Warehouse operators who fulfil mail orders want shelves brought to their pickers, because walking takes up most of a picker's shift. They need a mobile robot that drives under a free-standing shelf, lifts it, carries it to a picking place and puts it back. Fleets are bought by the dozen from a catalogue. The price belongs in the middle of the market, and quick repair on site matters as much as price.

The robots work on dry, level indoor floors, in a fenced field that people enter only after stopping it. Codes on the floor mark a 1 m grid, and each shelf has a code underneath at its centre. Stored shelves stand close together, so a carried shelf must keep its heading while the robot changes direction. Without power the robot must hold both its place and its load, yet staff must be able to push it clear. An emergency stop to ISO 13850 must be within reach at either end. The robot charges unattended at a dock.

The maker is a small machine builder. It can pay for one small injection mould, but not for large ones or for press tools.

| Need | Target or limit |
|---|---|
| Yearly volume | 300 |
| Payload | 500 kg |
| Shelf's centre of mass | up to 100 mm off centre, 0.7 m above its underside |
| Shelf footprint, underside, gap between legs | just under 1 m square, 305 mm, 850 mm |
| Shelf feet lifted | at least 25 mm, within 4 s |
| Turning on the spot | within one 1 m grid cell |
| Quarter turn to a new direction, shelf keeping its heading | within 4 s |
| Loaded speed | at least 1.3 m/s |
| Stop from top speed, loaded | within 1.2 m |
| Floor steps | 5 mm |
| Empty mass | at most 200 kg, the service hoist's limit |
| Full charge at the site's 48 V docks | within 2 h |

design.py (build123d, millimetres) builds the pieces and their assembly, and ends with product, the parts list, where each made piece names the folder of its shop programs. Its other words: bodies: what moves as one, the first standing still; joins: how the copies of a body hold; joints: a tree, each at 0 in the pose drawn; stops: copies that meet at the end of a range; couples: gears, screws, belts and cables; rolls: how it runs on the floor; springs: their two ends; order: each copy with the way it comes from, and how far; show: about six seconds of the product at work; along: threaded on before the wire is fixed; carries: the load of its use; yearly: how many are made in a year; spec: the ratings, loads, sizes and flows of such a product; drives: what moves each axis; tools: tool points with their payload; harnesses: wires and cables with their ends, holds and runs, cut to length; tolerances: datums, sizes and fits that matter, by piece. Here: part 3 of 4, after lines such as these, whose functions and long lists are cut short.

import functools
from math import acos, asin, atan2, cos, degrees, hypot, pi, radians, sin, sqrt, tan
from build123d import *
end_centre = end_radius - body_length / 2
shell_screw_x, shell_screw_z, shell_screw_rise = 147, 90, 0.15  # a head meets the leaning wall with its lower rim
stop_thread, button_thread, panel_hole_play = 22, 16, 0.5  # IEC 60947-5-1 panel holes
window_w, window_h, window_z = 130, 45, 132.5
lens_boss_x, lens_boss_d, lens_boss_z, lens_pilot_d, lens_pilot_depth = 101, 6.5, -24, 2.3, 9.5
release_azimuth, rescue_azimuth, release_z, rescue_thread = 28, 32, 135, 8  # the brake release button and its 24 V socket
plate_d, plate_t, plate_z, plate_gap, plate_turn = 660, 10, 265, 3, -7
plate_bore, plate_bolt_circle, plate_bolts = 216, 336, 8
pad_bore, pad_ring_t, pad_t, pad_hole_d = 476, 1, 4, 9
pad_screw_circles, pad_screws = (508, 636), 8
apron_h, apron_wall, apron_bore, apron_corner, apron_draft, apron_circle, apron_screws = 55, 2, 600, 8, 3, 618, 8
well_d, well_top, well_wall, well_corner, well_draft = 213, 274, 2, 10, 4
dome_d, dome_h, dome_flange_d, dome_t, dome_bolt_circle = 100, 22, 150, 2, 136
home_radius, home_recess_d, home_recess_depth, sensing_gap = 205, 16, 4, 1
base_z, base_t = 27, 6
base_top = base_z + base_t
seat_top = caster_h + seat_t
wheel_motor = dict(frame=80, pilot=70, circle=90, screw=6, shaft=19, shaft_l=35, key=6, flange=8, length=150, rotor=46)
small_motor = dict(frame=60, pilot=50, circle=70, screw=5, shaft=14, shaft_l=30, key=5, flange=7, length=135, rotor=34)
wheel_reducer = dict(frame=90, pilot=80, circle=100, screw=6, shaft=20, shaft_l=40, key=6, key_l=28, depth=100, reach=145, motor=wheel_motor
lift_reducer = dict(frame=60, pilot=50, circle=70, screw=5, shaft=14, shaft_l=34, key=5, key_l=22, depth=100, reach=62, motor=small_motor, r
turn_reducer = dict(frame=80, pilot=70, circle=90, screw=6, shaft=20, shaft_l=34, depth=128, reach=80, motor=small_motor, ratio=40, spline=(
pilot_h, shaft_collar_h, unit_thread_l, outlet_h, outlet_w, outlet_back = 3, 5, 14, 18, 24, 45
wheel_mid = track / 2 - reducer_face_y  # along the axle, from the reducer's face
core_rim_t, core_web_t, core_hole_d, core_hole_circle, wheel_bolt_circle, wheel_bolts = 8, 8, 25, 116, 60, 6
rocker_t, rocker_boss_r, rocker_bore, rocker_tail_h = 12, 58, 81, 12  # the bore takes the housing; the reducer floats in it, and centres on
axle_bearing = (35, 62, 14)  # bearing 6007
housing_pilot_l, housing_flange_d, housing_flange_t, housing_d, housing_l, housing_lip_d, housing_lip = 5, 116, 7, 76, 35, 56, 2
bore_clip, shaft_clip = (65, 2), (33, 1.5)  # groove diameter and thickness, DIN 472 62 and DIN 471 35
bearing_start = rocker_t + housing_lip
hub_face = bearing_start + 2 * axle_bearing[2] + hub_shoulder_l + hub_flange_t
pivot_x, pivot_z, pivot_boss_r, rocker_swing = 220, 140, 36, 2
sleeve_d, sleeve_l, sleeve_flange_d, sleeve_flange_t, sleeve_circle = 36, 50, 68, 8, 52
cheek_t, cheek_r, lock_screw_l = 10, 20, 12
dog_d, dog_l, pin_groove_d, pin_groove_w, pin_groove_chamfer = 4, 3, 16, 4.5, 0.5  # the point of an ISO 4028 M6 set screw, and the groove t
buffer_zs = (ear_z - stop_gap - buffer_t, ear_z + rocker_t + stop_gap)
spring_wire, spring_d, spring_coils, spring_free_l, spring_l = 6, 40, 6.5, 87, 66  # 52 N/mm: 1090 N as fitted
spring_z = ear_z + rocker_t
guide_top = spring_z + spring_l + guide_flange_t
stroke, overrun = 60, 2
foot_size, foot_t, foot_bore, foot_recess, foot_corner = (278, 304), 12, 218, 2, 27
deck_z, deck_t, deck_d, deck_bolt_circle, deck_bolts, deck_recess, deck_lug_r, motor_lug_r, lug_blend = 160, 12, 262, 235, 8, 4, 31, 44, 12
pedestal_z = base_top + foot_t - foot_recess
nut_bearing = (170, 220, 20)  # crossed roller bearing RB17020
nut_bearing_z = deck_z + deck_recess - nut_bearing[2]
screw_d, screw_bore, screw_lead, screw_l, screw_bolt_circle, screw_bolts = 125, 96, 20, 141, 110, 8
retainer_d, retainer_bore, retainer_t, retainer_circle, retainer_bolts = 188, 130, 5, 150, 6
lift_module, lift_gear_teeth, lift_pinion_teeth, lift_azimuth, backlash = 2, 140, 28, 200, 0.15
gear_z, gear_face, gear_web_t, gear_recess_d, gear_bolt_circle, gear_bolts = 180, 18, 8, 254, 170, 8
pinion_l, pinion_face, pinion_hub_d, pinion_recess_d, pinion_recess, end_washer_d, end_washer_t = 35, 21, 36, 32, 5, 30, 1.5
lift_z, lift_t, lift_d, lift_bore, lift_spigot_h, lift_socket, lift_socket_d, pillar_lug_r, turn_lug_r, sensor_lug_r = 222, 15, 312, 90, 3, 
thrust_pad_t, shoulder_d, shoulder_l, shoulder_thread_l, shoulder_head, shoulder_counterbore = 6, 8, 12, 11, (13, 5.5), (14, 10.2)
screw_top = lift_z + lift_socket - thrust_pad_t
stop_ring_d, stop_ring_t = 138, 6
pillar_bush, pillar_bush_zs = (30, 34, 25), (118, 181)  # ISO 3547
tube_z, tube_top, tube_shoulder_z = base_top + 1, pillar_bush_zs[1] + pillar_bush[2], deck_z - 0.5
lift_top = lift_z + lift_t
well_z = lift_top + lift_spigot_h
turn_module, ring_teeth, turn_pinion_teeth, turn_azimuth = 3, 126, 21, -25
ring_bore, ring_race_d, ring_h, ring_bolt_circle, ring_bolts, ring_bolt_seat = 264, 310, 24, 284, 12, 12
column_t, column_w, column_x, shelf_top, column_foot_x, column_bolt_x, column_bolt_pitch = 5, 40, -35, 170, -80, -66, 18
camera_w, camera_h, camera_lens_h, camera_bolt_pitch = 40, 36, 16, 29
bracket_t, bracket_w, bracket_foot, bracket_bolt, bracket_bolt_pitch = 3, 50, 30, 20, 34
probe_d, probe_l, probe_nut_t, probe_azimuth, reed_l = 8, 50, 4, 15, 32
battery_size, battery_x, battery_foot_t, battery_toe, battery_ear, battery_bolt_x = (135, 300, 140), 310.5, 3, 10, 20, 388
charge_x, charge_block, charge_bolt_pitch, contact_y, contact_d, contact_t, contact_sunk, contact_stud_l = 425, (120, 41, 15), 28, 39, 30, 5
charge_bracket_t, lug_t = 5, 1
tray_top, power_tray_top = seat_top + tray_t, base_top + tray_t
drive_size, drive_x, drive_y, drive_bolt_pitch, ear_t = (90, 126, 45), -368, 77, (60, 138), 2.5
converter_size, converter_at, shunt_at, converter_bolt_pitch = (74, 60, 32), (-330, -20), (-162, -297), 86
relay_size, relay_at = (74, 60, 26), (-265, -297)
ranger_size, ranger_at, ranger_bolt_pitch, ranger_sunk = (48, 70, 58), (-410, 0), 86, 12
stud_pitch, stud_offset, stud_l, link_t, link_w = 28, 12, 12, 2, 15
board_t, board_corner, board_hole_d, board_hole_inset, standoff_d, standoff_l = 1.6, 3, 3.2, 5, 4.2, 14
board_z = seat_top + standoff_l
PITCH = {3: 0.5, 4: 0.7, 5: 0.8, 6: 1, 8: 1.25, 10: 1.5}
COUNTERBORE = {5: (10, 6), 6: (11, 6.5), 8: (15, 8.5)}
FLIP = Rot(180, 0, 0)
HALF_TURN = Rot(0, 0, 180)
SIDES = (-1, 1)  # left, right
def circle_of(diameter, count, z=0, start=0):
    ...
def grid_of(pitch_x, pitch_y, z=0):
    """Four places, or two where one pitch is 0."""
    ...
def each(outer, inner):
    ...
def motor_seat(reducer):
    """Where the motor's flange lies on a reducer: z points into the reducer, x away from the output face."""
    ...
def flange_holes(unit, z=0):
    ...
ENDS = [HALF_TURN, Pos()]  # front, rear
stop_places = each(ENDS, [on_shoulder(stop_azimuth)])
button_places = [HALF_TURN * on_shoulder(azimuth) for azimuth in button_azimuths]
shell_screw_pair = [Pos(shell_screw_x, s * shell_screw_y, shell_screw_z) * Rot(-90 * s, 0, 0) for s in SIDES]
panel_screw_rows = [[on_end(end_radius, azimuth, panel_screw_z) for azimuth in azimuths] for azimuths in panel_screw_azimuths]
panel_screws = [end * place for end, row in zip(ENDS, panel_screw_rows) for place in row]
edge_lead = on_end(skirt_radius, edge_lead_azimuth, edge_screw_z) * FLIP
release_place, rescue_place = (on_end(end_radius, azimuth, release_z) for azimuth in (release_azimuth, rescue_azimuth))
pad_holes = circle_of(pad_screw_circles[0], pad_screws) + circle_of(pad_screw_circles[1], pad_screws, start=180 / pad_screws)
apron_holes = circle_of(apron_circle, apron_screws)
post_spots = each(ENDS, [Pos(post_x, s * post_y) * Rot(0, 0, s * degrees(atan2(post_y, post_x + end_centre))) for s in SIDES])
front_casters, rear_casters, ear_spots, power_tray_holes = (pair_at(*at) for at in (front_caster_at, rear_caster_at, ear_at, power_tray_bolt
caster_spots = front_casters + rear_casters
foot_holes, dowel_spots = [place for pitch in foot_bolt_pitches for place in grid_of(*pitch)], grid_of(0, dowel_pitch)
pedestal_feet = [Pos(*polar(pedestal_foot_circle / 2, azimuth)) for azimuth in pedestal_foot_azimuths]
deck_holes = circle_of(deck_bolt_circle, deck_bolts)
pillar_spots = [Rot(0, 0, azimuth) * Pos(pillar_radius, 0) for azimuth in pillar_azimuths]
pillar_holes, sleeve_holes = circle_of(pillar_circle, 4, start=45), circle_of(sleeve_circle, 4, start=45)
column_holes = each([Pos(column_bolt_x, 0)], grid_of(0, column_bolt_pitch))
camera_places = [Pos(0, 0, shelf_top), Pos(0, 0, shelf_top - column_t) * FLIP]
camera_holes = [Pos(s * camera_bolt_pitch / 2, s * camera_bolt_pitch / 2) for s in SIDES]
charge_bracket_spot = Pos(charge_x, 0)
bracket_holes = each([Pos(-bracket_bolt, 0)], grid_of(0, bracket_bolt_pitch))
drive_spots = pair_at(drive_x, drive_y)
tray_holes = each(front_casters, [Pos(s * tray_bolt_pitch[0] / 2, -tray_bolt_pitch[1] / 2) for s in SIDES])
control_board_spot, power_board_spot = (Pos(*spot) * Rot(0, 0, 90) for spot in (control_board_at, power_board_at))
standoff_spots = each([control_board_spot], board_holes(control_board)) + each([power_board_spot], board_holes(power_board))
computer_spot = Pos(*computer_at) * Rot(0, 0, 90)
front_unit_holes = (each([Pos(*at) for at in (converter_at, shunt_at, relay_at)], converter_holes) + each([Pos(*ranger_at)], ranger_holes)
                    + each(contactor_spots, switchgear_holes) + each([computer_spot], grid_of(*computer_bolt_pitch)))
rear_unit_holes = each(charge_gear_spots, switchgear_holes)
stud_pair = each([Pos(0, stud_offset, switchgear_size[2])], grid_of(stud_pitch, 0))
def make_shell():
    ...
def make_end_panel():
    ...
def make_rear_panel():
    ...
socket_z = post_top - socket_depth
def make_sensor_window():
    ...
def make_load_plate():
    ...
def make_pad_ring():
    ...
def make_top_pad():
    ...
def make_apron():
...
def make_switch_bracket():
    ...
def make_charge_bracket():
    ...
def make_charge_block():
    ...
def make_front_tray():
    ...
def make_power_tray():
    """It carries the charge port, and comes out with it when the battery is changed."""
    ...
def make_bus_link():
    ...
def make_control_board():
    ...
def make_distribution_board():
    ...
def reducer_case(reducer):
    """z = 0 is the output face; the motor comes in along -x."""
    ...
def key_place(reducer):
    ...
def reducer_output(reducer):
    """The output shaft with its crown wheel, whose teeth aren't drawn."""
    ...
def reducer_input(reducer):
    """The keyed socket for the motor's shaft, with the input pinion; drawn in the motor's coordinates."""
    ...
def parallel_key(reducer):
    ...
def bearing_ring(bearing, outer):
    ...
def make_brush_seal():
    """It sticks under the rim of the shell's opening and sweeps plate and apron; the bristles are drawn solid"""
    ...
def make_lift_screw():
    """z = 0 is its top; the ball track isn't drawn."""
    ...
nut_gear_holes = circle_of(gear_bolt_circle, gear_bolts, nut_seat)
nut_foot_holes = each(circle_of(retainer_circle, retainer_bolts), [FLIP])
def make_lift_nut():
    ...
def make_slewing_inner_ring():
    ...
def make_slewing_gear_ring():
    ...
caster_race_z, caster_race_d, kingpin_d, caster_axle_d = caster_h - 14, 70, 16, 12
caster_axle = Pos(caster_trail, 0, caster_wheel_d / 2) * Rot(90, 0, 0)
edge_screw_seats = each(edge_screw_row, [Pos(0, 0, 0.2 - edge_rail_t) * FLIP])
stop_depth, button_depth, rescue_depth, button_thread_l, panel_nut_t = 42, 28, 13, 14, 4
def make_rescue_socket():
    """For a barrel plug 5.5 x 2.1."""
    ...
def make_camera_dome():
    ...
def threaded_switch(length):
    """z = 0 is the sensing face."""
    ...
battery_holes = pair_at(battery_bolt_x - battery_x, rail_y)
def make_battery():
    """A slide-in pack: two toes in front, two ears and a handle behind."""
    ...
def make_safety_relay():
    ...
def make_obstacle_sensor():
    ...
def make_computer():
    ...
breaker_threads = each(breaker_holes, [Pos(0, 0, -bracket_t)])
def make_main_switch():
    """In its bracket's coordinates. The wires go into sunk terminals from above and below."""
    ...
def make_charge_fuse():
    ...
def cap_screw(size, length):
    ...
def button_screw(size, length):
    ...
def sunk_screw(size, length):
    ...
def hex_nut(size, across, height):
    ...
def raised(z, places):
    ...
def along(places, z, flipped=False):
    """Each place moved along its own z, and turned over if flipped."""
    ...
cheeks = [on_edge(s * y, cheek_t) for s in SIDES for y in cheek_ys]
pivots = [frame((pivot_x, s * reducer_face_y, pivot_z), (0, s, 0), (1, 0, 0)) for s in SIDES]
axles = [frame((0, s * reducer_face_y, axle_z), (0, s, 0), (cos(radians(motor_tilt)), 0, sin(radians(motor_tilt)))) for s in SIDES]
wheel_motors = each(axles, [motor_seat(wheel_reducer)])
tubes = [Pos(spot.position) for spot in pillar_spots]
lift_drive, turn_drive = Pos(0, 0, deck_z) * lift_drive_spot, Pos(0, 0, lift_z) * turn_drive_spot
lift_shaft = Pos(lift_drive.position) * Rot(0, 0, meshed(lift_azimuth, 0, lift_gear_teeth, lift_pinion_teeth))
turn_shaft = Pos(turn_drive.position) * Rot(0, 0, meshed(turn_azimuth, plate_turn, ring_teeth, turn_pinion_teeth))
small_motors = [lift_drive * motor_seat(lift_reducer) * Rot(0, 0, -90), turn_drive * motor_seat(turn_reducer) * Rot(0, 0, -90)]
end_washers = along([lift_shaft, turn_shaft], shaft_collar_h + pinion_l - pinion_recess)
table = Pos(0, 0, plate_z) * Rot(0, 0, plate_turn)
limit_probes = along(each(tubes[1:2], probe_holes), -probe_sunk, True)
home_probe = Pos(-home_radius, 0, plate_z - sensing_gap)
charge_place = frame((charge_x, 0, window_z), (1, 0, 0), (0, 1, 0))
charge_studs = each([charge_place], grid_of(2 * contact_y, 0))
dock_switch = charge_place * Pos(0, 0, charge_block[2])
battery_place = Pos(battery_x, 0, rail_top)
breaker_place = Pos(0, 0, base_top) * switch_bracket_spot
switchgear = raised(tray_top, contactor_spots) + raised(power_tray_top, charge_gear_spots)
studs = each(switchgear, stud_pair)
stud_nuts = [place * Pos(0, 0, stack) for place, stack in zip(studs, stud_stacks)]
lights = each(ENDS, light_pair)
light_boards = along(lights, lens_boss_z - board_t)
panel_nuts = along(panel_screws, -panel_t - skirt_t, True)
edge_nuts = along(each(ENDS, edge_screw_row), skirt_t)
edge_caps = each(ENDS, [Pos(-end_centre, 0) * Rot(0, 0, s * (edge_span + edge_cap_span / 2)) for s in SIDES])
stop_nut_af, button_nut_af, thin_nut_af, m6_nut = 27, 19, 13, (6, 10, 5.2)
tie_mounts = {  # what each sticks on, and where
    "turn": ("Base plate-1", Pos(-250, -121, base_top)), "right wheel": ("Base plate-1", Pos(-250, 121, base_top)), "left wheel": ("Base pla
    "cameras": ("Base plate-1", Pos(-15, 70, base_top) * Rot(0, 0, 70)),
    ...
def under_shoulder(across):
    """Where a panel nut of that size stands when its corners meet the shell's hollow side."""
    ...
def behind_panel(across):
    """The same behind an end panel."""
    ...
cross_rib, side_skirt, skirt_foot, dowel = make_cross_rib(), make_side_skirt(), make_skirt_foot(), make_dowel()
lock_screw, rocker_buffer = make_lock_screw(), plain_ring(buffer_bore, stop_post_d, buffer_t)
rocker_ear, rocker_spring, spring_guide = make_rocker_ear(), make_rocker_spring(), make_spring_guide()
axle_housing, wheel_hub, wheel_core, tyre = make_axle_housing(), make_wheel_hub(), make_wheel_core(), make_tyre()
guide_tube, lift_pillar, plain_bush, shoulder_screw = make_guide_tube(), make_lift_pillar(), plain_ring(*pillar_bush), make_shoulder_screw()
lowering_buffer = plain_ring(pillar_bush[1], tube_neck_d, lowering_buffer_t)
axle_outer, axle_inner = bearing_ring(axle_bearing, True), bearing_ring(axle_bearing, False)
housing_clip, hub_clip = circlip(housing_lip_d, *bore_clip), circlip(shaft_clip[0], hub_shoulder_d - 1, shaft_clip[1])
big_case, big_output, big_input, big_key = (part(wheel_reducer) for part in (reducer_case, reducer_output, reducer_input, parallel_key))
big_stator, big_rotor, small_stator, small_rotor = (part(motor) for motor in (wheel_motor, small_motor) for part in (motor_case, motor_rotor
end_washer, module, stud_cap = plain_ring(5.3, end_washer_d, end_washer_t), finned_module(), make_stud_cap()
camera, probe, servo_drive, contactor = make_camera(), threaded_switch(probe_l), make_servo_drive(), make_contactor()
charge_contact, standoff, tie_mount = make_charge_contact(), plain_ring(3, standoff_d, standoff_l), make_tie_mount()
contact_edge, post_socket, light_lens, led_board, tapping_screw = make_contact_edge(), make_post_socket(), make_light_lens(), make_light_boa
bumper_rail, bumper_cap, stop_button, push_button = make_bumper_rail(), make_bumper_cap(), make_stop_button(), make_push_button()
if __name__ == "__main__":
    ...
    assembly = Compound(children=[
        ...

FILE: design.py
        *[p * lock_screw for p in along(each(cheeks[1::2], [lock_screw_spot]), pin_groove_d / 2 + lock_screw_l - cheek_r)],  # Pin lock screw
        *[p * Pos(0, 0, z) * rocker_buffer for p in ear_spots for z in buffer_zs],  # Rocker buffer
        *[p * rocker_spring for p in raised(spring_z, ear_spots)],  # Rocker spring
        *[p * spring_guide for p in ear_spots],  # Spring guide
        *[p * cap_screw(8, 90) for p in raised(guide_top, ear_spots)],  # Guide screw
        *[p * big_case for p in axles],  # Wheel reducer
        *[p * big_output for p in axles],  # Wheel reducer output
        *[p * big_input for p in wheel_motors],  # Wheel reducer input
        *[p * key_place(wheel_reducer) * big_key for p in axles],  # Hub key
        *[p * big_stator for p in wheel_motors],  # Wheel motor
        *[p * big_rotor for p in wheel_motors],  # Wheel motor rotor
        *[p * FLIP * cap_screw(6, 20) for p in each(wheel_motors, flange_holes(wheel_motor, -wheel_motor["flange"]))],  # Wheel motor screw
        *[p * axle_housing for p in along(axles, rocker_t)],  # Axle housing
        *[p * cap_screw(6, 30) for p in each(axles, flange_holes(wheel_reducer, rocker_t + housing_flange_t))],  # Housing screw
        *[p * Pos(0, 0, bearing_start + k * axle_bearing[2]) * axle_outer for p in axles for k in (0, 1)],  # Wheel bearing outer ring
        *[p * Pos(0, 0, bearing_start + k * axle_bearing[2]) * axle_inner for p in axles for k in (0, 1)],  # Wheel bearing inner ring
        *[p * housing_clip for p in along(axles, bearing_start + 2 * axle_bearing[2])],  # Housing circlip
        *[p * hub_clip for p in along(axles, bearing_start - shaft_clip[1])],  # Hub circlip
        *[p * wheel_hub for p in along(axles, bearing_start)],  # Wheel hub
        *[p * wheel_core for p in along(axles, wheel_mid)],  # Wheel core
        *[p * tyre for p in along(axles, wheel_mid)],  # Tyre
        *[p * cap_screw(6, 16) for p in each(axles, circle_of(wheel_bolt_circle, wheel_bolts, hub_face + core_web_t))],  # Wheel screw

        *[p * dowel for p in raised(base_z, dowel_spots)],  # Dowel
        Pos(0, 0, base_top) * make_lift_foot(),  # Lift foot-1
        *[p * cap_screw(6, 12) for p in raised(base_top + foot_t - COUNTERBORE[6][1], foot_holes)],  # Foot screw
        Pos(0, 0, pedestal_z) * make_pedestal(),  # Pedestal-1
        *[p * cap_screw(6, 16) for p in along(pedestal_feet, base_top + COUNTERBORE[6][1], True)],  # Pedestal screw
        *[p * guide_tube for p in tubes],  # Guide tube
        *[p * Pos(0, 0, z) * plain_bush for p in tubes for z in pillar_bush_zs],  # Lift bushing
        *[p * lowering_buffer for p in raised(tube_top, tubes)],  # Lowering buffer
        Pos(0, 0, nut_bearing_z) * bearing_ring(nut_bearing, True),  # Nut bearing outer ring-1
        Pos(0, 0, nut_bearing_z) * bearing_ring(nut_bearing, False),  # Nut bearing inner ring-1
        Pos(0, 0, nut_bearing_z) * make_lift_nut(),  # Ball nut-1
        Pos(0, 0, screw_top) * make_lift_screw(),  # Hollow ball screw-1
        Pos(0, 0, screw_top - screw_l - stop_ring_t) * make_stop_collar(),  # Stop collar-1
        *[p * cap_screw(6, 16) for p in raised(screw_top - stop_ring_t, screw_foot_holes)],  # Collar screw
        Pos(0, 0, nut_bearing_z - retainer_t) * make_bearing_retainer(),  # Bearing retainer-1
        *[p * cap_screw(5, 16) for p in raised(nut_bearing_z - retainer_t, nut_foot_holes)],  # Retainer screw
        Pos(0, 0, deck_z + deck_recess) * make_bearing_shim(),  # Bearing shim-1
        Pos(0, 0, deck_z) * make_deck(),  # Deck-1
        *[p * cap_screw(6, 25) for p in raised(deck_z + deck_t, deck_holes)],  # Deck screw
        Pos(0, 0, gear_z) * make_lift_gear(),  # Lift gear-1
        *[p * cap_screw(6, 20) for p in raised(nut_bearing_z + gear_web_t, nut_gear_holes)],  # Gear screw
        lift_drive * reducer_case(lift_reducer),  # Lift reducer-1
        lift_shaft * reducer_output(lift_reducer),  # Lift reducer output-1
        small_motors[0] * reducer_input(lift_reducer),  # Lift reducer input-1
        lift_shaft * Pos(0, 0, shaft_collar_h) * make_lift_pinion(),  # Lift pinion-1
        *[lift_drive * p * cap_screw(5, 20) for p in flange_holes(lift_reducer, deck_t)],  # Reducer screw
        Pos(0, 0, lift_z) * make_lift_carrier(),  # Lift carrier-1
        Pos(0, 0, screw_top) * make_thrust_pad(),  # Thrust pad-1
        *[p * shoulder_screw for p in raised(screw_top, screw_holes)],  # Carrier screw
        *[p * lift_pillar for p in raised(lift_z, pillar_spots)],  # Lift pillar
        *[p * cap_screw(8, 16) for p in raised(lift_top - COUNTERBORE[8][1], each(pillar_spots, pillar_holes))],  # Pillar screw

        Pos(0, 0, lift_top) * make_slewing_inner_ring(),  # Slewing bearing inner ring-1
        table * Pos(0, 0, -ring_h) * make_slewing_gear_ring(),  # Slewing bearing gear ring-1
        *[p * cap_screw(8, 25) for p in raised(lift_top + ring_bolt_seat, ring_holes)],  # Slewing screw
        turn_drive * reducer_case(turn_reducer),  # Turn reducer-1
        turn_shaft * reducer_output(turn_reducer),  # Turn reducer output-1
        small_motors[1] * reducer_input(turn_reducer),  # Turn reducer input-1
        turn_shaft * Pos(0, 0, shaft_collar_h) * make_turn_pinion(),  # Turn pinion-1
        *[turn_drive * p * cap_screw(6, 20) for p in flange_holes(turn_reducer, lift_t - COUNTERBORE[6][1])],  # Turn reducer screw
        *[p * small_stator for p in small_motors],  # Servo motor
        *[p * small_rotor for p in small_motors],  # Servo motor rotor
        *[p * FLIP * cap_screw(5, 16) for p in each(small_motors, flange_holes(small_motor, -small_motor["flange"]))],  # Servo motor screw
        lift_shaft * key_place(lift_reducer) * parallel_key(lift_reducer),  # Pinion key-1
        *[p * end_washer for p in end_washers],  # Pinion washer
        *[p * button_screw(5, 12) for p in along(end_washers, end_washer_t)],  # Pinion screw
        table * make_load_plate(),  # Load plate-1
        *[table * p * sunk_screw(8, 25) for p in circle_of(plate_bolt_circle, plate_bolts, plate_t)],  # Plate screw
        table * make_apron(),  # Apron-1
        *[table * p * button_screw(4, 10) for p in along(apron_holes, -apron_wall, True)],  # Apron screw
        table * Pos(0, 0, plate_t) * make_pad_ring(),  # Pad ring-1
        table * Pos(0, 0, plate_t + pad_ring_t) * make_top_pad(),  # Top pad-1
        *[table * p * button_screw(4, 10) for p in raised(plate_t + pad_ring_t, pad_holes)],  # Pad screw
        Pos(0, 0, well_z) * make_camera_well(),  # Camera well-1
        Pos(0, 0, well_z + well_wall) * make_camera_dome(),  # Camera dome-1
        *[p * button_screw(4, 12) for p in circle_of(dome_bolt_circle, 4, well_z + well_wall + dome_t)],  # Dome screw

        Pos(0, 0, base_top) * make_camera_column(),  # Camera column-1
        *[p * cap_screw(5, 10) for p in raised(base_top + column_t, column_holes)],  # Column screw
        *[p * camera for p in camera_places],  # Code camera
        *[p * cap_screw(4, 40) for p in along(each(camera_places, camera_holes), camera_h)],  # Camera screw
        *[p * probe for p in (*limit_probes, home_probe)],  # Proximity switch
        *[p * hex_nut(probe_d, thin_nut_af, probe_nut_t) for p in each(tubes[1:2], probe_holes) + [Pos(-home_radius, 0, lift_z) * FLIP] + along([charge_place], -charge_bracket_t, True)],  # Switch nut
        breaker_place * make_switch_bracket(),  # Switch bracket-1
        breaker_place * make_main_switch(),  # Main switch-1
        *[breaker_place * p * button_screw(4, 8) for p in breaker_holes],  # Switch screw
        Pos(0, 0, base_top) * make_power_tray(),  # Power tray-1
        Pos(0, 0, power_tray_top) * charge_bracket_spot * make_charge_bracket(),  # Charge bracket-1
        *[p * cap_screw(5, 10) for p in each([Pos(0, 0, bracket_t) * breaker_place, Pos(0, 0, power_tray_top + charge_bracket_t) * charge_bracket_spot], bracket_holes)],  # Bracket screw
        charge_place * make_charge_block(),  # Charge block-1
        *[charge_place * p * cap_screw(5, 16) for p in grid_of(charge_bolt_pitch, 0, charge_block[2] - COUNTERBORE[5][1])],  # Charge block screw
        *[p * charge_contact for p in along(charge_studs, charge_block[2] - contact_sunk)],  # Charge contact
        *[p * FLIP * hex_nut(*m6_nut) for p in charge_studs + along(charge_studs, -m6_nut[2] - lug_t)],  # Contact nut
        dock_switch * threaded_switch(reed_l),  # Dock switch-1
        battery_place * make_battery(),  # Battery-1
        *[battery_place * p * cap_screw(6, 12) for p in raised(battery_foot_t, battery_holes)],  # Battery screw
        *[p * servo_drive for p in raised(base_top, drive_spots)],  # Servo drive
        *[p * button_screw(4, 8) for p in each(drive_spots, grid_of(*drive_bolt_pitch, base_top + ear_t))],  # Drive screw
        Pos(0, 0, seat_top) * make_front_tray(),  # Front tray-1
        *[p * cap_screw(5, 12) for p in raised(tray_top, tray_holes) + raised(power_tray_top, power_tray_holes)],  # Tray screw
        *[p * standoff for p in raised(seat_top, standoff_spots)],  # Standoff
        Pos(0, 0, board_z) * control_board_spot * make_control_board(),  # Control board-1
        Pos(0, 0, board_z) * power_board_spot * make_distribution_board(),  # Distribution board-1
        *[p * cap_screw(3, 8) for p in raised(board_z + board_t, standoff_spots)],  # Board screw
        Pos(*converter_at, tray_top) * module,  # Converter-1
        Pos(*shunt_at, tray_top) * module,  # Shunt regulator-1
        Pos(*relay_at, tray_top) * make_safety_relay(),  # Safety relay-1
        Pos(*ranger_at, tray_top) * make_obstacle_sensor(),  # Obstacle sensor-1
        Pos(0, 0, tray_top) * computer_spot * make_computer(),  # Computer-1
        *[p * contactor for p in switchgear[:3]],  # Contactor
        switchgear[3] * make_charge_fuse(),  # Charge fuse-1
        *[p * button_screw(4, 8) for p in raised(tray_top + ear_t, front_unit_holes)],  # Front unit screw
        *[p * button_screw(4, 8) for p in raised(power_tray_top + ear_t, rear_unit_holes)],  # Rear unit screw
        Pos((studs[1].position + studs[2].position) / 2) * make_bus_link(),  # Bus link-1
        *[p * hex_nut(*m6_nut) for p in stud_nuts],  # Stud nut
        *[p * stud_cap for p in stud_nuts],  # Stud cap
        *[p * tie_mount for _, p in tie_mounts.values()],  # Tie mount

        HALF_TURN * make_end_panel(),  # End panel-1
        make_rear_panel(),  # Rear panel-1
        *[p * button_screw(4, 8) for p in panel_screws],  # Panel screw
        HALF_TURN * Pos(-end_centre, 0, window_z) * make_sensor_window(),  # Sensor window-1
        *[p * light_lens for p in lights],  # Light lens
        *[p * led_board for p in light_boards],  # Light board
        *[p * FLIP * tapping_screw for p in each(light_boards, grid_of(2 * lens_boss_x, 0))],  # Light screw
        make_shell(),  # Shell-1
        *[p * post_socket for p in raised(socket_z, post_spots)],  # Post socket
        make_brush_seal(),  # Brush seal-1

        *[p * button_screw(5, 10) for p in along(each(ENDS, shell_screw_pair), shell_screw_rise)],  # Shell screw
        *[p * stop_button for p in along(stop_places, -0.05)],  # Emergency stop button
        *[p * hex_nut(stop_thread, stop_nut_af, panel_nut_t) for p in along(stop_places, under_shoulder(stop_nut_af))],  # Stop button nut
        *[p * push_button for p in along(button_places, -0.03) + [release_place]],  # Push button
        *[p * hex_nut(button_thread, button_nut_af, panel_nut_t) for p in along(button_places, under_shoulder(button_nut_af)) + [release_place * behind_panel(button_nut_af)]],  # Push button nut
        rescue_place * make_rescue_socket(),  # Rescue socket-1
        rescue_place * behind_panel(thin_nut_af) * hex_nut(rescue_thread, thin_nut_af, panel_nut_t),  # Rescue socket nut-1
    ])


# ======== The product
def named(piece, count, batch=0):
    """The names of count copies: the first so many, or a later batch."""
    return [f"{piece}-{batch * count + k + 1}" for k in range(count)]


def nth(k, *pieces):
    return [f"{piece}-{k + 1}" for piece in pieces]


def point(place, x=0, y=0, z=0):
    return [round(v, 3) for v in (place * Pos(x, y, z)).position]


def way(place, x=0, y=0, z=0):
    return [round(v, 6) for v in (place * Pos(x, y, z)).position - place.position]


def made(name, material, finish):
    return {name: {"folder": name.lower().replace(" ", "_"), "material": material, "finish": finish}}


def bought(what, grams, finish, material="steel", **more):
    return {"bought": what, "grams": grams, "finish": finish, "material": material, **more}


def threads(places, size, length, pitch=None, male=False):
    return [{"male": male, "d": size, "pitch": pitch or PITCH[size], "from": point(p), "to": point(p, z=-length)} for p in places]


def reducer_pieces(name, what, reducer, grams):
    tapped = threads(flange_holes(reducer), reducer["screw"], unit_thread_l)
    tapped += threads(each([motor_seat(reducer) * FLIP], flange_holes(reducer["motor"])), reducer["motor"]["screw"], unit_thread_l)
    return {name: bought(what, grams[0], "aluminium", "aluminium", threads=tapped),
            f"{name} output": bought(what, grams[1], "steel", threads=threads([Pos(0, 0, reducer["shaft_l"])], 5, unit_thread_l)),
            f"{name} input": bought(what, grams[2], "steel")}


STEEL, ALUMINIUM, DARK, BLACK, ZINC, BLACKENED = "mild steel S235", "aluminium 6061-T6", "#34343a paint", "black plastic", "zinc steel", "blackened steel"
FRAME_STEEL = "structural steel S355"  # with 500 kg: 60 MPa and 0.4 mm of sag at rest, 145 MPa in a quick stop with the load 100 off centre
WHEEL_MOTOR = "brushless servo motor 80 frame 48 V 500 W 1.6 N m 3000 rpm, with 24 V spring brake 2 N m for emergency stops of 500 J, Hall sensors and 1000-line encoder"
SMALL_MOTOR = "brushless servo motor 60 frame 48 V 400 W 1.27 N m 3000 rpm, with 24 V spring brake 1.5 N m, Hall sensors and 1000-line encoder"
BALL_SCREW = "hollow ball screw 125 x 20 with rotating nut and wipers"
SLEWING = "four-point slewing bearing 264 x 384 x 28, sealed, outer gear module 3, 126 teeth"
CASTER = "twin-wheel swivel caster 63 mm for driverless trucks, offset 22, polyurethane on steel, 330 kg at 6 km/h"
WHEEL_BEARING, NUT_BEARING = "ball bearing 6007-2RS 35 x 62 x 14", "crossed roller bearing RB17020 170 x 220 x 20, sealed"
SCREWS = {
    "ISO4762 M3x8": ["Board screw"], "ISO4762 M4x40": ["Camera screw"], "ISO4762 M5x10": ["Column screw", "Bracket screw"], "ISO4762 M5x12": ["Tray screw"],
    "ISO4762 M5x16": ["Retainer screw", "Servo motor screw", "Charge block screw"], "ISO4762 M5x20": ["Reducer screw"],
    "ISO4762 M6x12": ["Seat screw", "Caster screw", "Skirt screw", "Foot screw", "Battery screw"], "ISO4762 M6x16": ["Wheel screw", "Pedestal screw", "Collar screw"],
    "ISO4762 M6x20": ["Wheel motor screw", "Gear screw", "Sleeve screw", "Turn reducer screw"], "ISO4762 M6x25": ["Deck screw"], "ISO4762 M6x30": ["Housing screw"],
    "ISO4762 M8x16": ["Pillar screw"], "ISO4762 M8x25": ["Slewing screw"], "ISO4762 M8x90": ["Guide screw"],
    "ISO10642 M4x8": ["Bumper screw"], "ISO10642 M8x25": ["Post screw", "Plate screw"],
    "ISO7380 M4x8": ["Switch screw", "Front unit screw", "Rear unit screw", "Drive screw", "Panel screw"], "ISO7380 M4x10": ["Pad screw", "Apron screw"],
    "ISO7380 M4x12": ["Dome screw"], "ISO7380 M5x12": ["Pinion screw"], "TAPPING 2.9x9.5": ["Light screw"], "ISO2338 8x16": ["Dowel"],
    "ISO4032 M6": ["Contact nut", "Stud nut"], "ISO4035 M8x1": ["Switch nut", "Rescue socket nut"],
    "STANDOFF M3x14": ["Standoff"], "CLINCH M4": ["Panel nut", "Bumper nut"], "CLINCH M5": ["Shell nut"]}
LOCKED = [f"{name} screw" for name in ("Post", "Foot", "Pedestal", "Seat", "Caster", "Skirt", "Pinion", "Collar", "Column", "Bracket", "Tray", "Battery", "Drive", "Pillar", "Sleeve",
                                       "Switch", "Front unit", "Rear unit", "Charge block", "Pad", "Apron", "Panel", "Bumper", "Dome", "Retainer")]  # too short to stay tight by their stretch

pieces = {
    **made("Base plate", FRAME_STEEL, DARK), **made("Long rib", FRAME_STEEL, DARK), **made("Cross rib", FRAME_STEEL, DARK), **made("Pivot beam", FRAME_STEEL, DARK),
    **made("Pivot cheek", FRAME_STEEL, DARK), **made("Stop post", FRAME_STEEL, DARK), **made("Battery rail", FRAME_STEEL, DARK),
    **made("Skirt", STEEL, DARK), **made("Rear skirt", STEEL, DARK), **made("Side skirt", STEEL, DARK), **made("Skirt foot", FRAME_STEEL, DARK),
    **made("Caster seat", STEEL, ZINC), **made("Rocker", FRAME_STEEL, ZINC), **made("Caster shoe", FRAME_STEEL, ZINC),
    **made("Rocker ear", FRAME_STEEL, ZINC), **made("Rocker spring", "spring steel", BLACKENED), **made("Spring guide", "free-cutting steel 11SMnPb30", ZINC),
    **made("Pivot sleeve", ALUMINIUM, "aluminium"), **made("Pivot pin", "hardened shaft steel", "steel"),
    **made("Axle housing", "steel C45", BLACKENED), **made("Wheel hub", "alloy steel 42CrMo4", BLACKENED),
    **made("Wheel core", "cast iron", "cast iron"), **made("Tyre", "TPU", "#2a2a2c plastic"),
    **made("Lift foot", ALUMINIUM, "aluminium"), **made("Pedestal", ALUMINIUM, "aluminium"), **made("Deck", ALUMINIUM, "aluminium"), **made("Lift carrier", ALUMINIUM, "aluminium"),
    **made("Guide tube", ALUMINIUM, "aluminium"), **made("Lift pillar", "alloy steel 42CrMo4", BLACKENED), **made("Thrust pad", "rubber NBR", "black rubber"),
    **made("Bearing retainer", STEEL, ZINC), **made("Bearing shim", "stainless steel 304", "steel"), **made("Stop collar", FRAME_STEEL, ZINC),
    **made("Lift gear", "steel C45", BLACKENED), **made("Lift pinion", "alloy steel 42CrMo4", BLACKENED), **made("Turn pinion", "alloy steel 42CrMo4", BLACKENED),
    **made("Load plate", ALUMINIUM, "#55555c anodised aluminium"), **made("Pad ring", "steel DC01", BLACKENED), **made("Top pad", "rubber NBR", "#303036 rubber"), **made("Apron", "ABS", BLACK),
    **made("Camera well", "ABS", "#101014 plastic"), **made("Camera column", STEEL, ZINC), **made("Switch bracket", STEEL, ZINC), **made("Charge bracket", STEEL, ZINC),
    **made("Charge block", "acetal (POM)", BLACK), **made("Charge contact", "copper", "nickel"), **made("Bus link", "copper", "copper"),
    **made("Front tray", ALUMINIUM, "aluminium"), **made("Power tray", ALUMINIUM, "aluminium"),
    **made("Control board", "FR4", "green plastic"), **made("Distribution board", "FR4", "green plastic"), **made("Light board", "FR4", "white plastic"),
    **made("End panel", "aluminium 5052-H32", "#44444c paint"), **made("Rear panel", "aluminium 5052-H32", "#44444c paint"), **made("Sensor window", "acrylic", "#0c0c14 plastic"),
    **made("Light lens", "PC", "#4d8dff plastic"), **made("Shell", "ABS", "#cfd0d4 paint"), **made("Shell post", ALUMINIUM, "aluminium"), **made("Post socket", "ABS", BLACK),

    **reducer_pieces("Wheel reducer", "right-angle hypoid gearbox 90 frame with planetary input stage 20:1, 110 N m, lip seal", wheel_reducer, (4350, 700, 250)),
    **reducer_pieces("Lift reducer", "right-angle planetary gearbox 60 frame 10:1, 20 N m", lift_reducer, (1100, 300, 100)),
    **reducer_pieces("Turn reducer", "right-angle planetary gearbox 80 frame 40:1, 110 N m, tapered roller bearings for 3000 N at 30 mm from the face, splined shaft ISO 14 6 x 18 x 22",
                     turn_reducer, (2550, 650, 100)),
    "Wheel motor": bought(WHEEL_MOTOR, 2200, "black paint", "aluminium"), "Wheel motor rotor": bought(WHEEL_MOTOR, 800, "steel"),
    "Servo motor": bought(SMALL_MOTOR, 1300, "black paint", "aluminium"), "Servo motor rotor": bought(SMALL_MOTOR, 400, "steel"),
    "Hollow ball screw": bought(BALL_SCREW, 5200, "steel", threads=threads(screw_holes + screw_foot_holes, 6, unit_thread_l + 2)),
    "Ball nut": bought(BALL_SCREW, 4300, "steel", threads=threads(nut_gear_holes, 6, unit_thread_l) + threads(nut_foot_holes, 5, unit_thread_l)),
    "Nut bearing outer ring": bought(NUT_BEARING, 1200, "steel"), "Nut bearing inner ring": bought(NUT_BEARING, 1000, "steel"),
    "Slewing bearing inner ring": bought(SLEWING, 3400, "steel"),
    "Slewing bearing gear ring": bought(SLEWING, 6400, BLACKENED, threads=threads(circle_of(plate_bolt_circle, plate_bolts, ring_h), 8, ring_h)),
    "Wheel bearing outer ring": bought(WHEEL_BEARING, 95, "steel"), "Wheel bearing inner ring": bought(WHEEL_BEARING, 60, "steel"),
    "Housing circlip": bought("circlip DIN 472 62 x 2", 11, BLACKENED, "spring steel", flexible=True),
    "Hub circlip": bought("circlip DIN 471 35 x 1.5", 4, BLACKENED, "spring steel", flexible=True),
    "Hub key": bought("parallel key DIN 6885 A 6 x 6 x 28", 8, "steel"), "Pinion key": bought("parallel key DIN 6885 A 5 x 5 x 22", 4, "steel"),
    "Pinion washer": bought("wide washer 5.3 x 30 x 1.5", 8, ZINC),
    "Pivot bush": bought("flanged steel-backed PTFE bush ISO 3547 20 x 23 x 16.5", 16, "steel"), "Lift bushing": bought("steel-backed PTFE bush ISO 3547 30 x 34 x 25", 38, "steel"),
    "Rocker buffer": bought("polyurethane buffer washer 13.5 x 25 x 4", 2, "black rubber", "rubber"),
    "Lowering buffer": bought("polyurethane buffer washer 34 x 46 x 2, 95 Shore A", 2, "black rubber", "rubber"),
    "Carrier screw": bought("shoulder screw ISO 7379 8 x 12, M6, nylon patch", 12, BLACKENED, threads=threads([Pos()], 6, shoulder_thread_l, male=True)),
    "Caster plate": bought(CASTER, 450, ZINC), "Caster fork": bought(CASTER, 420, ZINC), "Caster wheel": bought(CASTER, 630, "#2a2a2c plastic", "polyurethane"),
    "Bumper edge": bought("sealed safety contact edge 20 wide with snap-in foot, two normally closed channels, 24 V 1 A, M8 socket", 140, "black rubber", "rubber EPDM"),
    "Bumper rail": bought("aluminium C profile 20 x 5.5 for the bumper, supplied curved and drilled", 115, "#55555c anodised aluminium", "aluminium"),
    "Bumper cap": bought("rubber end cap for the bumper", 3, "black rubber", "rubber EPDM"),
    "Battery": bought("lithium battery 48 V 24 Ah with BMS protection, thermistors and charge input", 12000, "#24508f paint", "aluminium"),
    "Servo drive": bought("dual-axis servo drive 48 V, 2 x 15 A (45 A peak), CANopen, with brake outputs and 24 V inputs for logic, quick stop and forced release of the brake of axis B", 650, "black paint", "aluminium"),
    "Shunt regulator": bought("shunt regulator 48 V, opening at 57 V, with 4.7 ohm brake resistor, 700 W for 2 s", 280, "aluminium", "aluminium"),
    "Safety relay": bought("configurable safety relay 24 V, PL e: three pulsed two-channel inputs, monitored reset, hold-to-run override, one instant and three off-delayed outputs of 2 A",
                           170, "#e0b010 plastic", "PA6"),
    "Converter": bought("DC-DC converter 48 V to 24 V 120 W, potted", 260, "aluminium", "aluminium"),
    "Computer": bought("fanless navigation computer 24 V 15 W with Wi-Fi and two aerials", 520, "dark grey paint", "aluminium"),
    "Obstacle sensor": bought("infrared obstacle sensor 24 V 3 W, range 3 m", 200, BLACK, "PC"),
    "Code camera": bought("USB code camera 5 V 2 W with six red LEDs", 150, "black paint", "aluminium"),
    "Camera dome": bought("camera dome window 100 mm with flange, smoked", 45, "#14141e plastic", "acrylic"),
    "Proximity switch": bought("inductive proximity switch M8 x 1, 24 V PNP, factor 1: 2 mm on steel and aluminium alike", 20, "chrome", "brass", threads=threads([Pos()], probe_d, probe_l, 1, True)),
    "Dock switch": bought("reed switch M8 x 1, 24 V 0.5 A, closed by the dock's magnet", 10, "chrome", "brass", threads=threads([Pos()], probe_d, reed_l, 1, True)),
    "Charge fuse": bought("fuse holder with 25 A 58 V fuse, M6 studs", 90, BLACK, "PA6-GF30", threads=threads(along(stud_pair, stud_l), 6, stud_l, male=True)),
    "Main switch": bought("rocker circuit breaker and main switch 80 V DC 40 A, finger-safe terminals for 16 mm2", 110, BLACK, "PA6-GF30", threads=threads(breaker_threads, 4, 7)),
    "Contactor": bought("DC contactor 60 V 50 A, coil 24 V 3 W with suppressor, mirror contact, M6 studs", 180, BLACK, "PA6-GF30", threads=threads(along(stud_pair, stud_l), 6, stud_l, male=True)),
    "Stud cap": bought("insulating cap for an M6 stud", 2, "#b3241c rubber", "rubber"),
    "Emergency stop button": bought("emergency stop button 22 mm, twist release, two normally closed contacts, 24 V 3 A", 45, "#c0281e plastic", "PA6",
                                    threads=threads([Pos()], stop_thread, button_thread_l, 1, True)),
    "Push button": bought("stainless push button 16 mm, 24 V 2 A", 20, "chrome", "stainless steel 304", threads=threads([Pos()], button_thread, button_thread_l, 1, True)),
    "Rescue socket": {"bought": "JACK 5.5x2.1"},
    "Brush seal": bought("self-adhesive nylon brush strip 15 x 2, 2.1 m", 45, BLACK, "PA6"),
    "Tie mount": bought("self-adhesive cable tie mount 19 x 19", 1, "white plastic", "PA6"),
    "Stop button nut": bought("panel nut M22 x 1", 7, "chrome", "brass", threads=threads([FLIP], stop_thread, panel_nut_t, 1)),
    "Push button nut": bought("panel nut M16 x 1", 4, "chrome", "brass", threads=threads([FLIP], button_thread, panel_nut_t, 1)),
    "Pin lock screw": bought("set screw with dog point ISO 4028 M6 x 12, nylon patch", 2, BLACKENED, threads=threads([Pos()], 6, lock_screw_l - dog_l, male=True)),
    "Shell screw": {"bought": "ISO7380 M5x10, nylon patch", "finish": ZINC},
    **{name: {"bought": size + ", nylon patch" * (name in LOCKED)} for size, names in SCREWS.items() for name in names}}

X, NX, Y, NY, Z, NZ = [1, 0, 0], [-1, 0, 0], [0, 1, 0], [0, -1, 0], [0, 0, 1], [0, 0, -1]


def put(copies, direction=None, distance=40):
    step = {"put": [copies] if isinstance(copies, str) else copies}
    return {**step, "from": direction, "travel": distance} if direction else step


def group(name, *steps):
    return {"group": name, "steps": list(steps)}


def mounts_on(copy):
    return [put(f"Tie mount-{k + 1}", way(place, z=1), 20) for k, (under, place) in enumerate(tie_mounts.values()) if under == copy]


def hinge(name, on, place, axis=None):
    return {"name": name, "type": "hinge", "on": on, "moves": name, "at": point(place), "axis": axis or way(place, z=1)}


def gearmotor_group(name, reducer, k, motor, m, seat, *key):
    back = way(seat, z=-1)
    return group(name, put(nth(k, reducer, f"{reducer} output", f"{reducer} input")), *key,
                 put(nth(m, motor, f"{motor} rotor"), back, 60), put(named(f"{motor} screw", 4, m), back, 170))


def caster_steps(k):
    return [put(nth(k, "Caster plate", "Caster fork", "Caster wheel"), NZ, 70),
            *[{"put": named("Caster screw", 4, k)[n::2], "path": [[0, 0, -12], [0, 60 * s, 0]]} for n, s in enumerate(SIDES)]]  # they go straight in, with the fork swivelled aside


bodies = {
    "frame": ["Base plate-1"],
    "lift": [*nth(0, "Lift carrier", "Hollow ball screw", "Slewing bearing inner ring", "Turn reducer", "Camera well", "Camera dome"), "Servo motor-2", "Proximity switch-3", "Switch nut-3",
             *named("Carrier screw", screw_bolts), *named("Slewing screw", ring_bolts), *named("Turn reducer screw", 4), *named("Servo motor screw", 4, 1), *named("Dome screw", 4),
             "Thrust pad-1", "Stop collar-1", *named("Collar screw", screw_bolts), *named("Lift pillar", 4), *named("Pillar screw", 16)],
    "lift nut": [*nth(0, "Ball nut", "Nut bearing inner ring", "Bearing retainer", "Lift gear"), *named("Retainer screw", retainer_bolts), *named("Gear screw", gear_bolts)],
    "lift pinion": nth(0, "Lift reducer output", "Lift pinion", "Pinion key", "Pinion washer", "Pinion screw"),
    "lift rotor": ["Servo motor rotor-1", "Lift reducer input-1"],
    "turntable": [*nth(0, "Slewing bearing gear ring", "Load plate", "Apron", "Pad ring", "Top pad"), *named("Plate screw", plate_bolts), *named("Apron screw", apron_screws), *named("Pad screw", 2 * pad_screws)],
    "turn pinion": ["Turn reducer output-1", "Turn pinion-1", *nth(1, "Pinion washer", "Pinion screw")],
    "turn rotor": ["Servo motor rotor-2", "Turn reducer input-1"]}
joints = [
    {"name": "lift", "type": "slide", "on": "frame", "moves": "lift", "at": [0, 0, lift_z], "axis": Z, "range": [-overrun, stroke + overrun]},
    hinge("turntable", "lift", Pos(0, 0, plate_z - ring_h / 2)), hinge("lift nut", "frame", Pos(0, 0, deck_z - deck_recess)),
    hinge("lift pinion", "frame", lift_shaft), hinge("lift rotor", "frame", small_motors[0]),
    hinge("turn pinion", "lift", turn_shaft), hinge("turn rotor", "lift", small_motors[1])]
stops = [{"joint": "lift", "at": -overrun, "between": ["Lift pillar-1", "Lowering buffer-1"]},
         {"joint": "lift", "at": stroke + overrun, "between": ["Stop collar-1", "Bearing retainer-1"]}]
couples = [
    {"follows": "lift nut", "drive": "lift", "ratio": -360 / screw_lead, "between": ["Ball nut-1", "Hollow ball screw-1"], "unit": True},
    {"follows": "lift pinion", "drive": "lift nut", "ratio": -lift_gear_teeth / lift_pinion_teeth, "between": ["Lift pinion-1", "Lift gear-1"]},
    {"follows": "lift rotor", "drive": "lift pinion", "ratio": lift_reducer["ratio"], "between": ["Lift reducer input-1", "Lift reducer output-1"], "unit": True},
    {"follows": "turn pinion", "drive": "turntable", "ratio": -ring_teeth / turn_pinion_teeth, "between": ["Turn pinion-1", "Slewing bearing gear ring-1"]},
    {"follows": "turn rotor", "drive": "turn pinion", "ratio": turn_reducer["ratio"], "between": ["Turn reducer input-1", "Turn reducer output-1"], "unit": True}]
drives = [
    {"joint": "lift", "by": ["Servo motor-1", "Servo motor rotor-1"], "rated": 14000, "peak": 22000, "speed": 20, "brake": True},  # 1.27 N m x 50 on a lead of 20, at 72%; peak: the reducer's 20 N m
    {"joint": "turntable", "by": ["Servo motor-2", "Servo motor rotor-2"], "rated": 230, "peak": 360, "speed": 60, "brake": True}]  # 40 N m at the pinion x 6; peak, and the brake: 1.5 times that
welded = [*nth(0, "Pivot beam", "Skirt", "Rear skirt"), *named("Pivot cheek", 4), *[copy for piece in ("Cross rib", "Long rib", "Stop post", "Battery rail") for copy in named(piece, 2)]]
END_SKIRTS, END_PANELS = nth(0, "Skirt", "Rear skirt"), nth(0, "End panel", "Rear panel")
joins = [
    *[[copy, "Base plate-1", "weld"] for copy in welded],  # MIG, stitched, clamped to a flat table
    *[[across, copy, "weld"] for across in (*named("Cross rib", 2), "Pivot beam-1") for copy in named("Long rib", 2)],
    *[[copy, across, "weld"] for across in ("Pivot beam-1", "Cross rib-2") for copy in named("Pivot cheek", 4)],
    *[[*nth(k, piece, "Rocker"), "weld"] for k in range(2) for piece in ("Caster shoe", "Rocker ear")], *[[f"Skirt foot-{k + 1}", f"Side skirt-{k // 2 + 1}", "weld"] for k in range(4)],
    *[[copy, END_SKIRTS[k // 4], "press"] for k in range(8) for copy in nth(k, "Panel nut", "Bumper nut")],  # nuts and standoffs clinch into the sheet
    *[[*nth(k, "Bumper edge", "Bumper rail"), "snap"] for k in range(2)], *[[f"Bumper cap-{k + 1}", f"Bumper edge-{k // 2 + 1}", "glue"] for k in range(4)],
    *[[f"Shell nut-{k + 1}", f"Side skirt-{k // 2 + 1}", "press"] for k in range(4)],
    *[[copy, under, "glue"] for copy, (under, _) in zip(named("Tie mount", len(tie_mounts)), tie_mounts.values())],
    ["Top pad-1", "Pad ring-1", "glue"], ["Sensor window-1", "End panel-1", "glue"], *[[copy, "Shell-1", "glue"] for copy in ["Brush seal-1", *named("Post socket", 4)]],
    *[[f"Light lens-{k + 1}", END_PANELS[k // 2], "glue"] for k in range(4)],
    *[[copy, "Front tray-1", "press"] for copy in named("Standoff", len(standoff_spots))], *[[copy, "Base plate-1", "press"] for copy in named("Dowel", 2)],
    *[[f"{piece}-{k + 1}", f"{seat}-{k // 2 + 1}", "press"] for k in range(4)
      for piece, seat in (("Rocker buffer", "Stop post"), ("Pivot bush", "Pivot sleeve"), ("Wheel bearing inner ring", "Wheel hub"))],
    *[[copy, "Lift foot-1", "press"] for copy in named("Guide tube", 4)], *[[f"Lift bushing-{k + 1}", f"Guide tube-{k // 2 + 1}", "press"] for k in range(8)],
    *[[*nth(k, "Lowering buffer", "Guide tube"), "glue"] for k in range(4)], *[[*nth(k, "Stud cap", "Stud nut"), "press"] for k in range(len(studs))],
    *[[*nth(k, "Tyre", "Wheel core"), "overmould"] for k in range(2)]]
wheels, springs = [], []
order = [put("Base plate-1"), put(named("Battery rail", 2) + named("Stop post", 2) + named("Cross rib", 2) + ["Pivot beam-1"], Z), put(named("Long rib", 2) + named("Pivot cheek", 4), Z, 60)]

for k, name in enumerate(("front skirt", "rear skirt")):
    nuts = zip(named("Panel nut", 4, k) + named("Bumper nut", 4, k), panel_nuts[4 * k:][:4] + edge_nuts[4 * k:][:4])
    order += [group(name, put(END_SKIRTS[k]), *[put(copy, way(p, z=1)) for copy, p in nuts]), put(f"@{name}", Z, 100)]
order += [put(named("Dowel", 2) + named("Shell post", 4), Z), put(named("Post screw", 4), NZ)]
for k, end in enumerate(ENDS):
    order.append(put(nth(k, "Bumper rail"), way(end, x=1), 60))
    order += [put(copy, way(end * p, z=1)) for copy, p in zip(named("Bumper screw", 4, k), edge_screw_seats)]
    order += [put(nth(k, "Bumper edge"), way(end * edge_lead, z=-1), 60), *[put(nth(n, "Bumper cap"), way(edge_caps[n], x=1)) for n in (2 * k, 2 * k + 1)]]
for k in range(2):
    order += [group(f"caster {k + 1}", put(nth(k, "Caster seat")), *caster_steps(k)), put(f"@caster {k + 1}", Z, 120), put(named("Seat screw", 4, k), Z, 80)]

for k, (hand, axle) in enumerate(zip(("left", "right"), axles)):
    arm, wheel, rotor, outward, inward = f"{hand} rocker", f"{hand} wheel", f"{hand} rotor", way(axle, z=1), way(axle, z=-1)
    bodies[arm] = [*nth(k, "Rocker", "Rocker ear", "Caster shoe", "Pivot sleeve", "Wheel reducer", "Wheel motor", "Axle housing", "Housing circlip"), *nth(k + 2, "Caster plate"), *named("Caster screw", 4, k + 2),
                   *named("Pivot bush", 2, k), *named("Wheel bearing outer ring", 2, k), *[copy for piece in ("Sleeve", "Wheel motor", "Housing") for copy in named(f"{piece} screw", 4, k)]]
    bodies[wheel] = [*nth(k, "Wheel hub", "Wheel reducer output", "Hub key", "Hub circlip", "Wheel core", "Tyre"), *named("Wheel bearing inner ring", 2, k), *named("Wheel screw", wheel_bolts, k)]
    bodies[rotor] = nth(k, "Wheel motor rotor", "Wheel reducer input")
    joints += [{**hinge(arm, "frame", pivots[k] * Pos(0, 0, sleeve_l / 2), Y), "range": [-rocker_swing, rocker_swing]},  # the wheel follows 9 mm of bump or dip
               hinge(wheel, arm, axle * Pos(0, 0, wheel_mid), Y), hinge(rotor, arm, wheel_motors[k])]
    stops += [{"joint": arm, "at": s * rocker_swing, "between": [f"Rocker ear-{k + 1}", buffer]} for s, buffer in zip((-1, 1), named("Rocker buffer", 2, k))]
    end_coil = ear_spots[k] * Pos(0, SIDES[k] * (spring_wire - spring_d) / 2, spring_z)
    springs.append({"copy": f"Rocker spring-{k + 1}", "from": [arm, point(end_coil)], "to": ["frame", point(end_coil, z=spring_l)]})
    couples.append({"follows": rotor, "drive": wheel, "ratio": SIDES[k] * wheel_reducer["ratio"], "between": nth(k, "Wheel reducer input", "Wheel reducer output"), "unit": True})
    drives.append({"joint": wheel, "by": nth(k, "Wheel motor", "Wheel motor rotor"), "rated": 30, "peak": 90, "speed": 860, "brake": True})  # 1.6 N m x 20 at 94%; a laden quick stop takes 40 N m, as does the brake
    wheels.append([wheel, *nth(k, "Tyre")])
    order += [
        gearmotor_group(f"{hand} gearmotor", "Wheel reducer", k, "Wheel motor", k, wheel_motors[k], put(nth(k, "Hub key"), way(axle, x=1), 60)),
        group(f"{hand} axle", put(nth(k, "Axle housing")), *[put(nth(n, "Wheel bearing outer ring", "Wheel bearing inner ring"), outward, 50) for n in (2 * k, 2 * k + 1)],
              put(nth(k, "Housing circlip"), outward), put(nth(k, "Wheel hub"), outward, 60), put(nth(k, "Hub circlip"), inward)),
        group(f"{hand} tyred wheel", put(nth(k, "Wheel core")), put(nth(k, "Tyre"), outward, 60)),  # it is moulded on, not slid on
        group(f"{hand} drive", put(nth(k, "Rocker")), put(nth(k, "Caster shoe"), NZ), put(nth(k, "Rocker ear", "Pivot sleeve"), outward), put(named("Sleeve screw", 4, k), outward, 60),
              put(nth(2 * k, "Pivot bush"), inward), put(nth(2 * k + 1, "Pivot bush"), outward), *caster_steps(k + 2),
              put(f"@{hand} axle", outward, 80), put(f"@{hand} gearmotor", inward, 60), put(named("Housing screw", 4, k), outward, 80)),
        put(nth(2 * k, "Rocker buffer"), Z, 50), put(f"@{hand} drive", Z, 260), put(nth(k, "Pivot pin"), outward, 100), put(nth(k, "Pin lock screw"), Z),
        put(nth(2 * k + 1, "Rocker buffer"), Z), put(nth(k, "Rocker spring"), Z), put(nth(k, "Spring guide"), Z, 100), put(nth(k, "Guide screw"), Z, 100),
        put(f"@{hand} tyred wheel", outward, 100), put(named("Wheel screw", wheel_bolts, k), outward),
        group(f"{hand} skirt", put(nth(k, "Side skirt")), put(named("Skirt foot", 2, k), inward), put(named("Shell nut", 2, k), inward)),
        put(f"@{hand} skirt", outward, 60), put(named("Skirt screw", 2, k), Z, 100)]

for k, (spot, carrier) in enumerate(zip(caster_spots, ("frame", "frame", "left rocker", "right rocker"))):
    swivel, roller = f"caster swivel {k + 1}", f"caster wheel {k + 1}"
    bodies.update({swivel: nth(k, "Caster fork"), roller: nth(k, "Caster wheel")})
    joints += [hinge(swivel, carrier, spot * Pos(0, 0, caster_race_z)), hinge(roller, swivel, spot * caster_axle, Y)]
    wheels.append([roller, *nth(k, "Caster wheel")])

order += [
    *mounts_on("Base plate-1"),
    group("cameras", put("Camera column-1"), put("Code camera-1", Z), put(named("Camera screw", 2), Z, 50), put("Code camera-2", X, 60), put(named("Camera screw", 2, 1), NZ, 50)),
    put("@cameras", Z, 220), put(named("Column screw", 2), Z, 220),
    *[group(f"tube {k + 1}", put(nth(k, "Guide tube")), put(nth(2 * k, "Lift bushing"), Z, 100), put(nth(2 * k + 1, "Lift bushing"), Z),
            *[put(named(piece, 2), way(probe_holes[0], z=1), 60) for piece in ("Proximity switch", "Switch nut") if k == 1]) for k in range(4)],
    group("lift stand", put("Lift foot-1"), *[put(f"@tube {k + 1}", Z) for k in range(4)], put("Pedestal-1", Z, 180), put(named("Pedestal screw", len(pedestal_feet)), NZ)),
    put("@lift stand", Z, 240), put(named("Foot screw", len(foot_holes)), Z, 20),
    gearmotor_group("lift gearmotor", "Lift reducer", 0, "Servo motor", 0, small_motors[0], put("Pinion key-1", way(lift_shaft, x=1), 60)),
    gearmotor_group("turn gearmotor", "Turn reducer", 0, "Servo motor", 1, small_motors[1]),
    group("screw and nut", put(["Ball nut-1", "Hollow ball screw-1"]), put(["Nut bearing outer ring-1", "Nut bearing inner ring-1"], NZ, 100),
          put("Bearing retainer-1", NZ, 80), put(named("Retainer screw", retainer_bolts), NZ, 90), put("Stop collar-1", NZ), put(named("Collar screw", screw_bolts), NZ)),
    group("deck", put("Deck-1"), put("@lift gearmotor", NZ, 60), put(named("Reducer screw", 4), Z)),
    group("carrier", put("Lift carrier-1"), put("@turn gearmotor", NZ, 60), put(named("Turn reducer screw", 4), Z), put("Proximity switch-3", NZ, 70), put("Switch nut-3", NZ)),
    put("@screw and nut", Z, 200), put("Bearing shim-1", Z, 80), put("@deck", Z, 180), put(named("Deck screw", deck_bolts), Z, 90),
    put("Lift gear-1", Z, 60), put(named("Gear screw", gear_bolts), Z, 70), put("Lift pinion-1", Z, 70), put("Pinion washer-1", Z), put("Pinion screw-1", Z, 50),
    put(named("Lowering buffer", 4), Z), put(named("Lift pillar", 4), Z, 170), put("Thrust pad-1", Z),
    put("@carrier", Z, 160), put(named("Pillar screw", 16), Z), put(named("Carrier screw", screw_bolts), Z, 60),
    put(["Slewing bearing inner ring-1", "Slewing bearing gear ring-1"], Z), put(named("Slewing screw", ring_bolts), Z, 50),
    put("Turn pinion-1", Z, 50), put("Pinion washer-2", Z), put("Pinion screw-2", Z)]

order += [
    put(named("Servo drive", 2), Z, 240), put(named("Drive screw", 8), Z, 60),
    group("front electrics", put("Front tray-1"), put(named("Standoff", len(standoff_spots)), NZ),
          put(nth(0, "Converter", "Shunt regulator", "Safety relay", "Obstacle sensor", "Computer") + named("Contactor", 2), Z), put(named("Front unit screw", len(front_unit_holes)), Z, 70),
          put("Bus link-1", Z), put(["Stud nut-2", "Stud nut-3"], Z), *mounts_on("Front tray-1"),
          put(["Control board-1", "Distribution board-1"], Z, 70), put(named("Board screw", len(standoff_spots)), Z)),
    put("@front electrics", Z, 200), put(named("Tray screw", 4), Z, 150),
    group("main switch", put("Switch bracket-1"), put("Main switch-1", Z, 60), put(named("Switch screw", 2), way(breaker_place, x=1))),
    put("@main switch", Z, 240), put(named("Bracket screw", 2), Z, 100), put(["Stud nut-1", "Stud nut-4"], Z), put(named("Stud cap", 4), Z),
    put("Battery-1", X, 240), put(named("Battery screw", 2), Z, 30),
    group("charge port", put("Charge block-1"), put(named("Charge contact", 2), X), put(named("Contact nut", 2), NX), put("Charge bracket-1", NX), put(named("Charge block screw", 2), X),
          put("Dock switch-1", NX), put("Switch nut-4", NX), put("Power tray-1", NZ), put(named("Bracket screw", 2, 1), Z, 25), *mounts_on("Charge bracket-1"),
          put(["Contactor-3", "Charge fuse-1"], NX, 60), put(named("Rear unit screw", 4), Z, 25),
          put(named("Contact nut", 2, 1), NX), put(named("Stud nut", 4, 1), Z, 25), put(named("Stud cap", 4, 1), Z, 25)),
    {"put": ["@charge port"], "path": [[0, 0, 18], [100, 0, 0]]}, put(named("Tray screw", 2, 2), Z, 30),
    group("shell", put("Shell-1"), put(["Brush seal-1", *named("Post socket", 4)], NZ),
          *[put(nth(k, piece), way(place, z=side), 60) for places, button, nut in ((stop_places, "Emergency stop button", "Stop button nut"), (button_places, "Push button", "Push button nut"))
            for k, place in enumerate(places) for piece, side in ((button, 1), (nut, -1))]),
    put("@shell", Z, 220), *[put(copy, way(p, z=1)) for copy, p in zip(named("Shell screw", 4), each(ENDS, shell_screw_pair))]]
for k, (name, end) in enumerate(zip(("front panel", "rear panel"), ENDS)):  # they go on after the shell and come off before it: the shell's plugs lie behind them
    steps = [put(END_PANELS[k])] + [put("Sensor window-1", X)] * (k == 0)
    for n in (2 * k, 2 * k + 1):
        steps += [put(copies, way(lights[n], z=-1)) for copies in (nth(n, "Light lens"), nth(n, "Light board"), named("Light screw", 2, n))]
    if k:
        steps += [put(copy, way(place, z=side)) for place, pair in ((release_place, nth(2, "Push button", "Push button nut")), (rescue_place, nth(0, "Rescue socket", "Rescue socket nut")))
                  for copy, side in zip(pair, (1, -1))]
    order += [group(name, *steps), put(f"@{name}", way(end, x=1), 200), *[put(copy, way(end * p, z=1)) for copy, p in zip(named("Panel screw", 4, k), panel_screw_rows[k])]]
order += [
    put("Camera well-1", Z, 60), put("Camera dome-1", Z, 60), put(named("Dome screw", 4), Z, 60),
    group("plate", put("Load plate-1"), put("Apron-1", NZ), put(named("Apron screw", apron_screws), NZ, 70)), put("@plate", Z, 80), put(named("Plate screw", plate_bolts), Z),
    group("pad", put("Pad ring-1"), put("Top pad-1", Z)), put("@pad", Z), put(named("Pad screw", 2 * pad_screws), Z)]
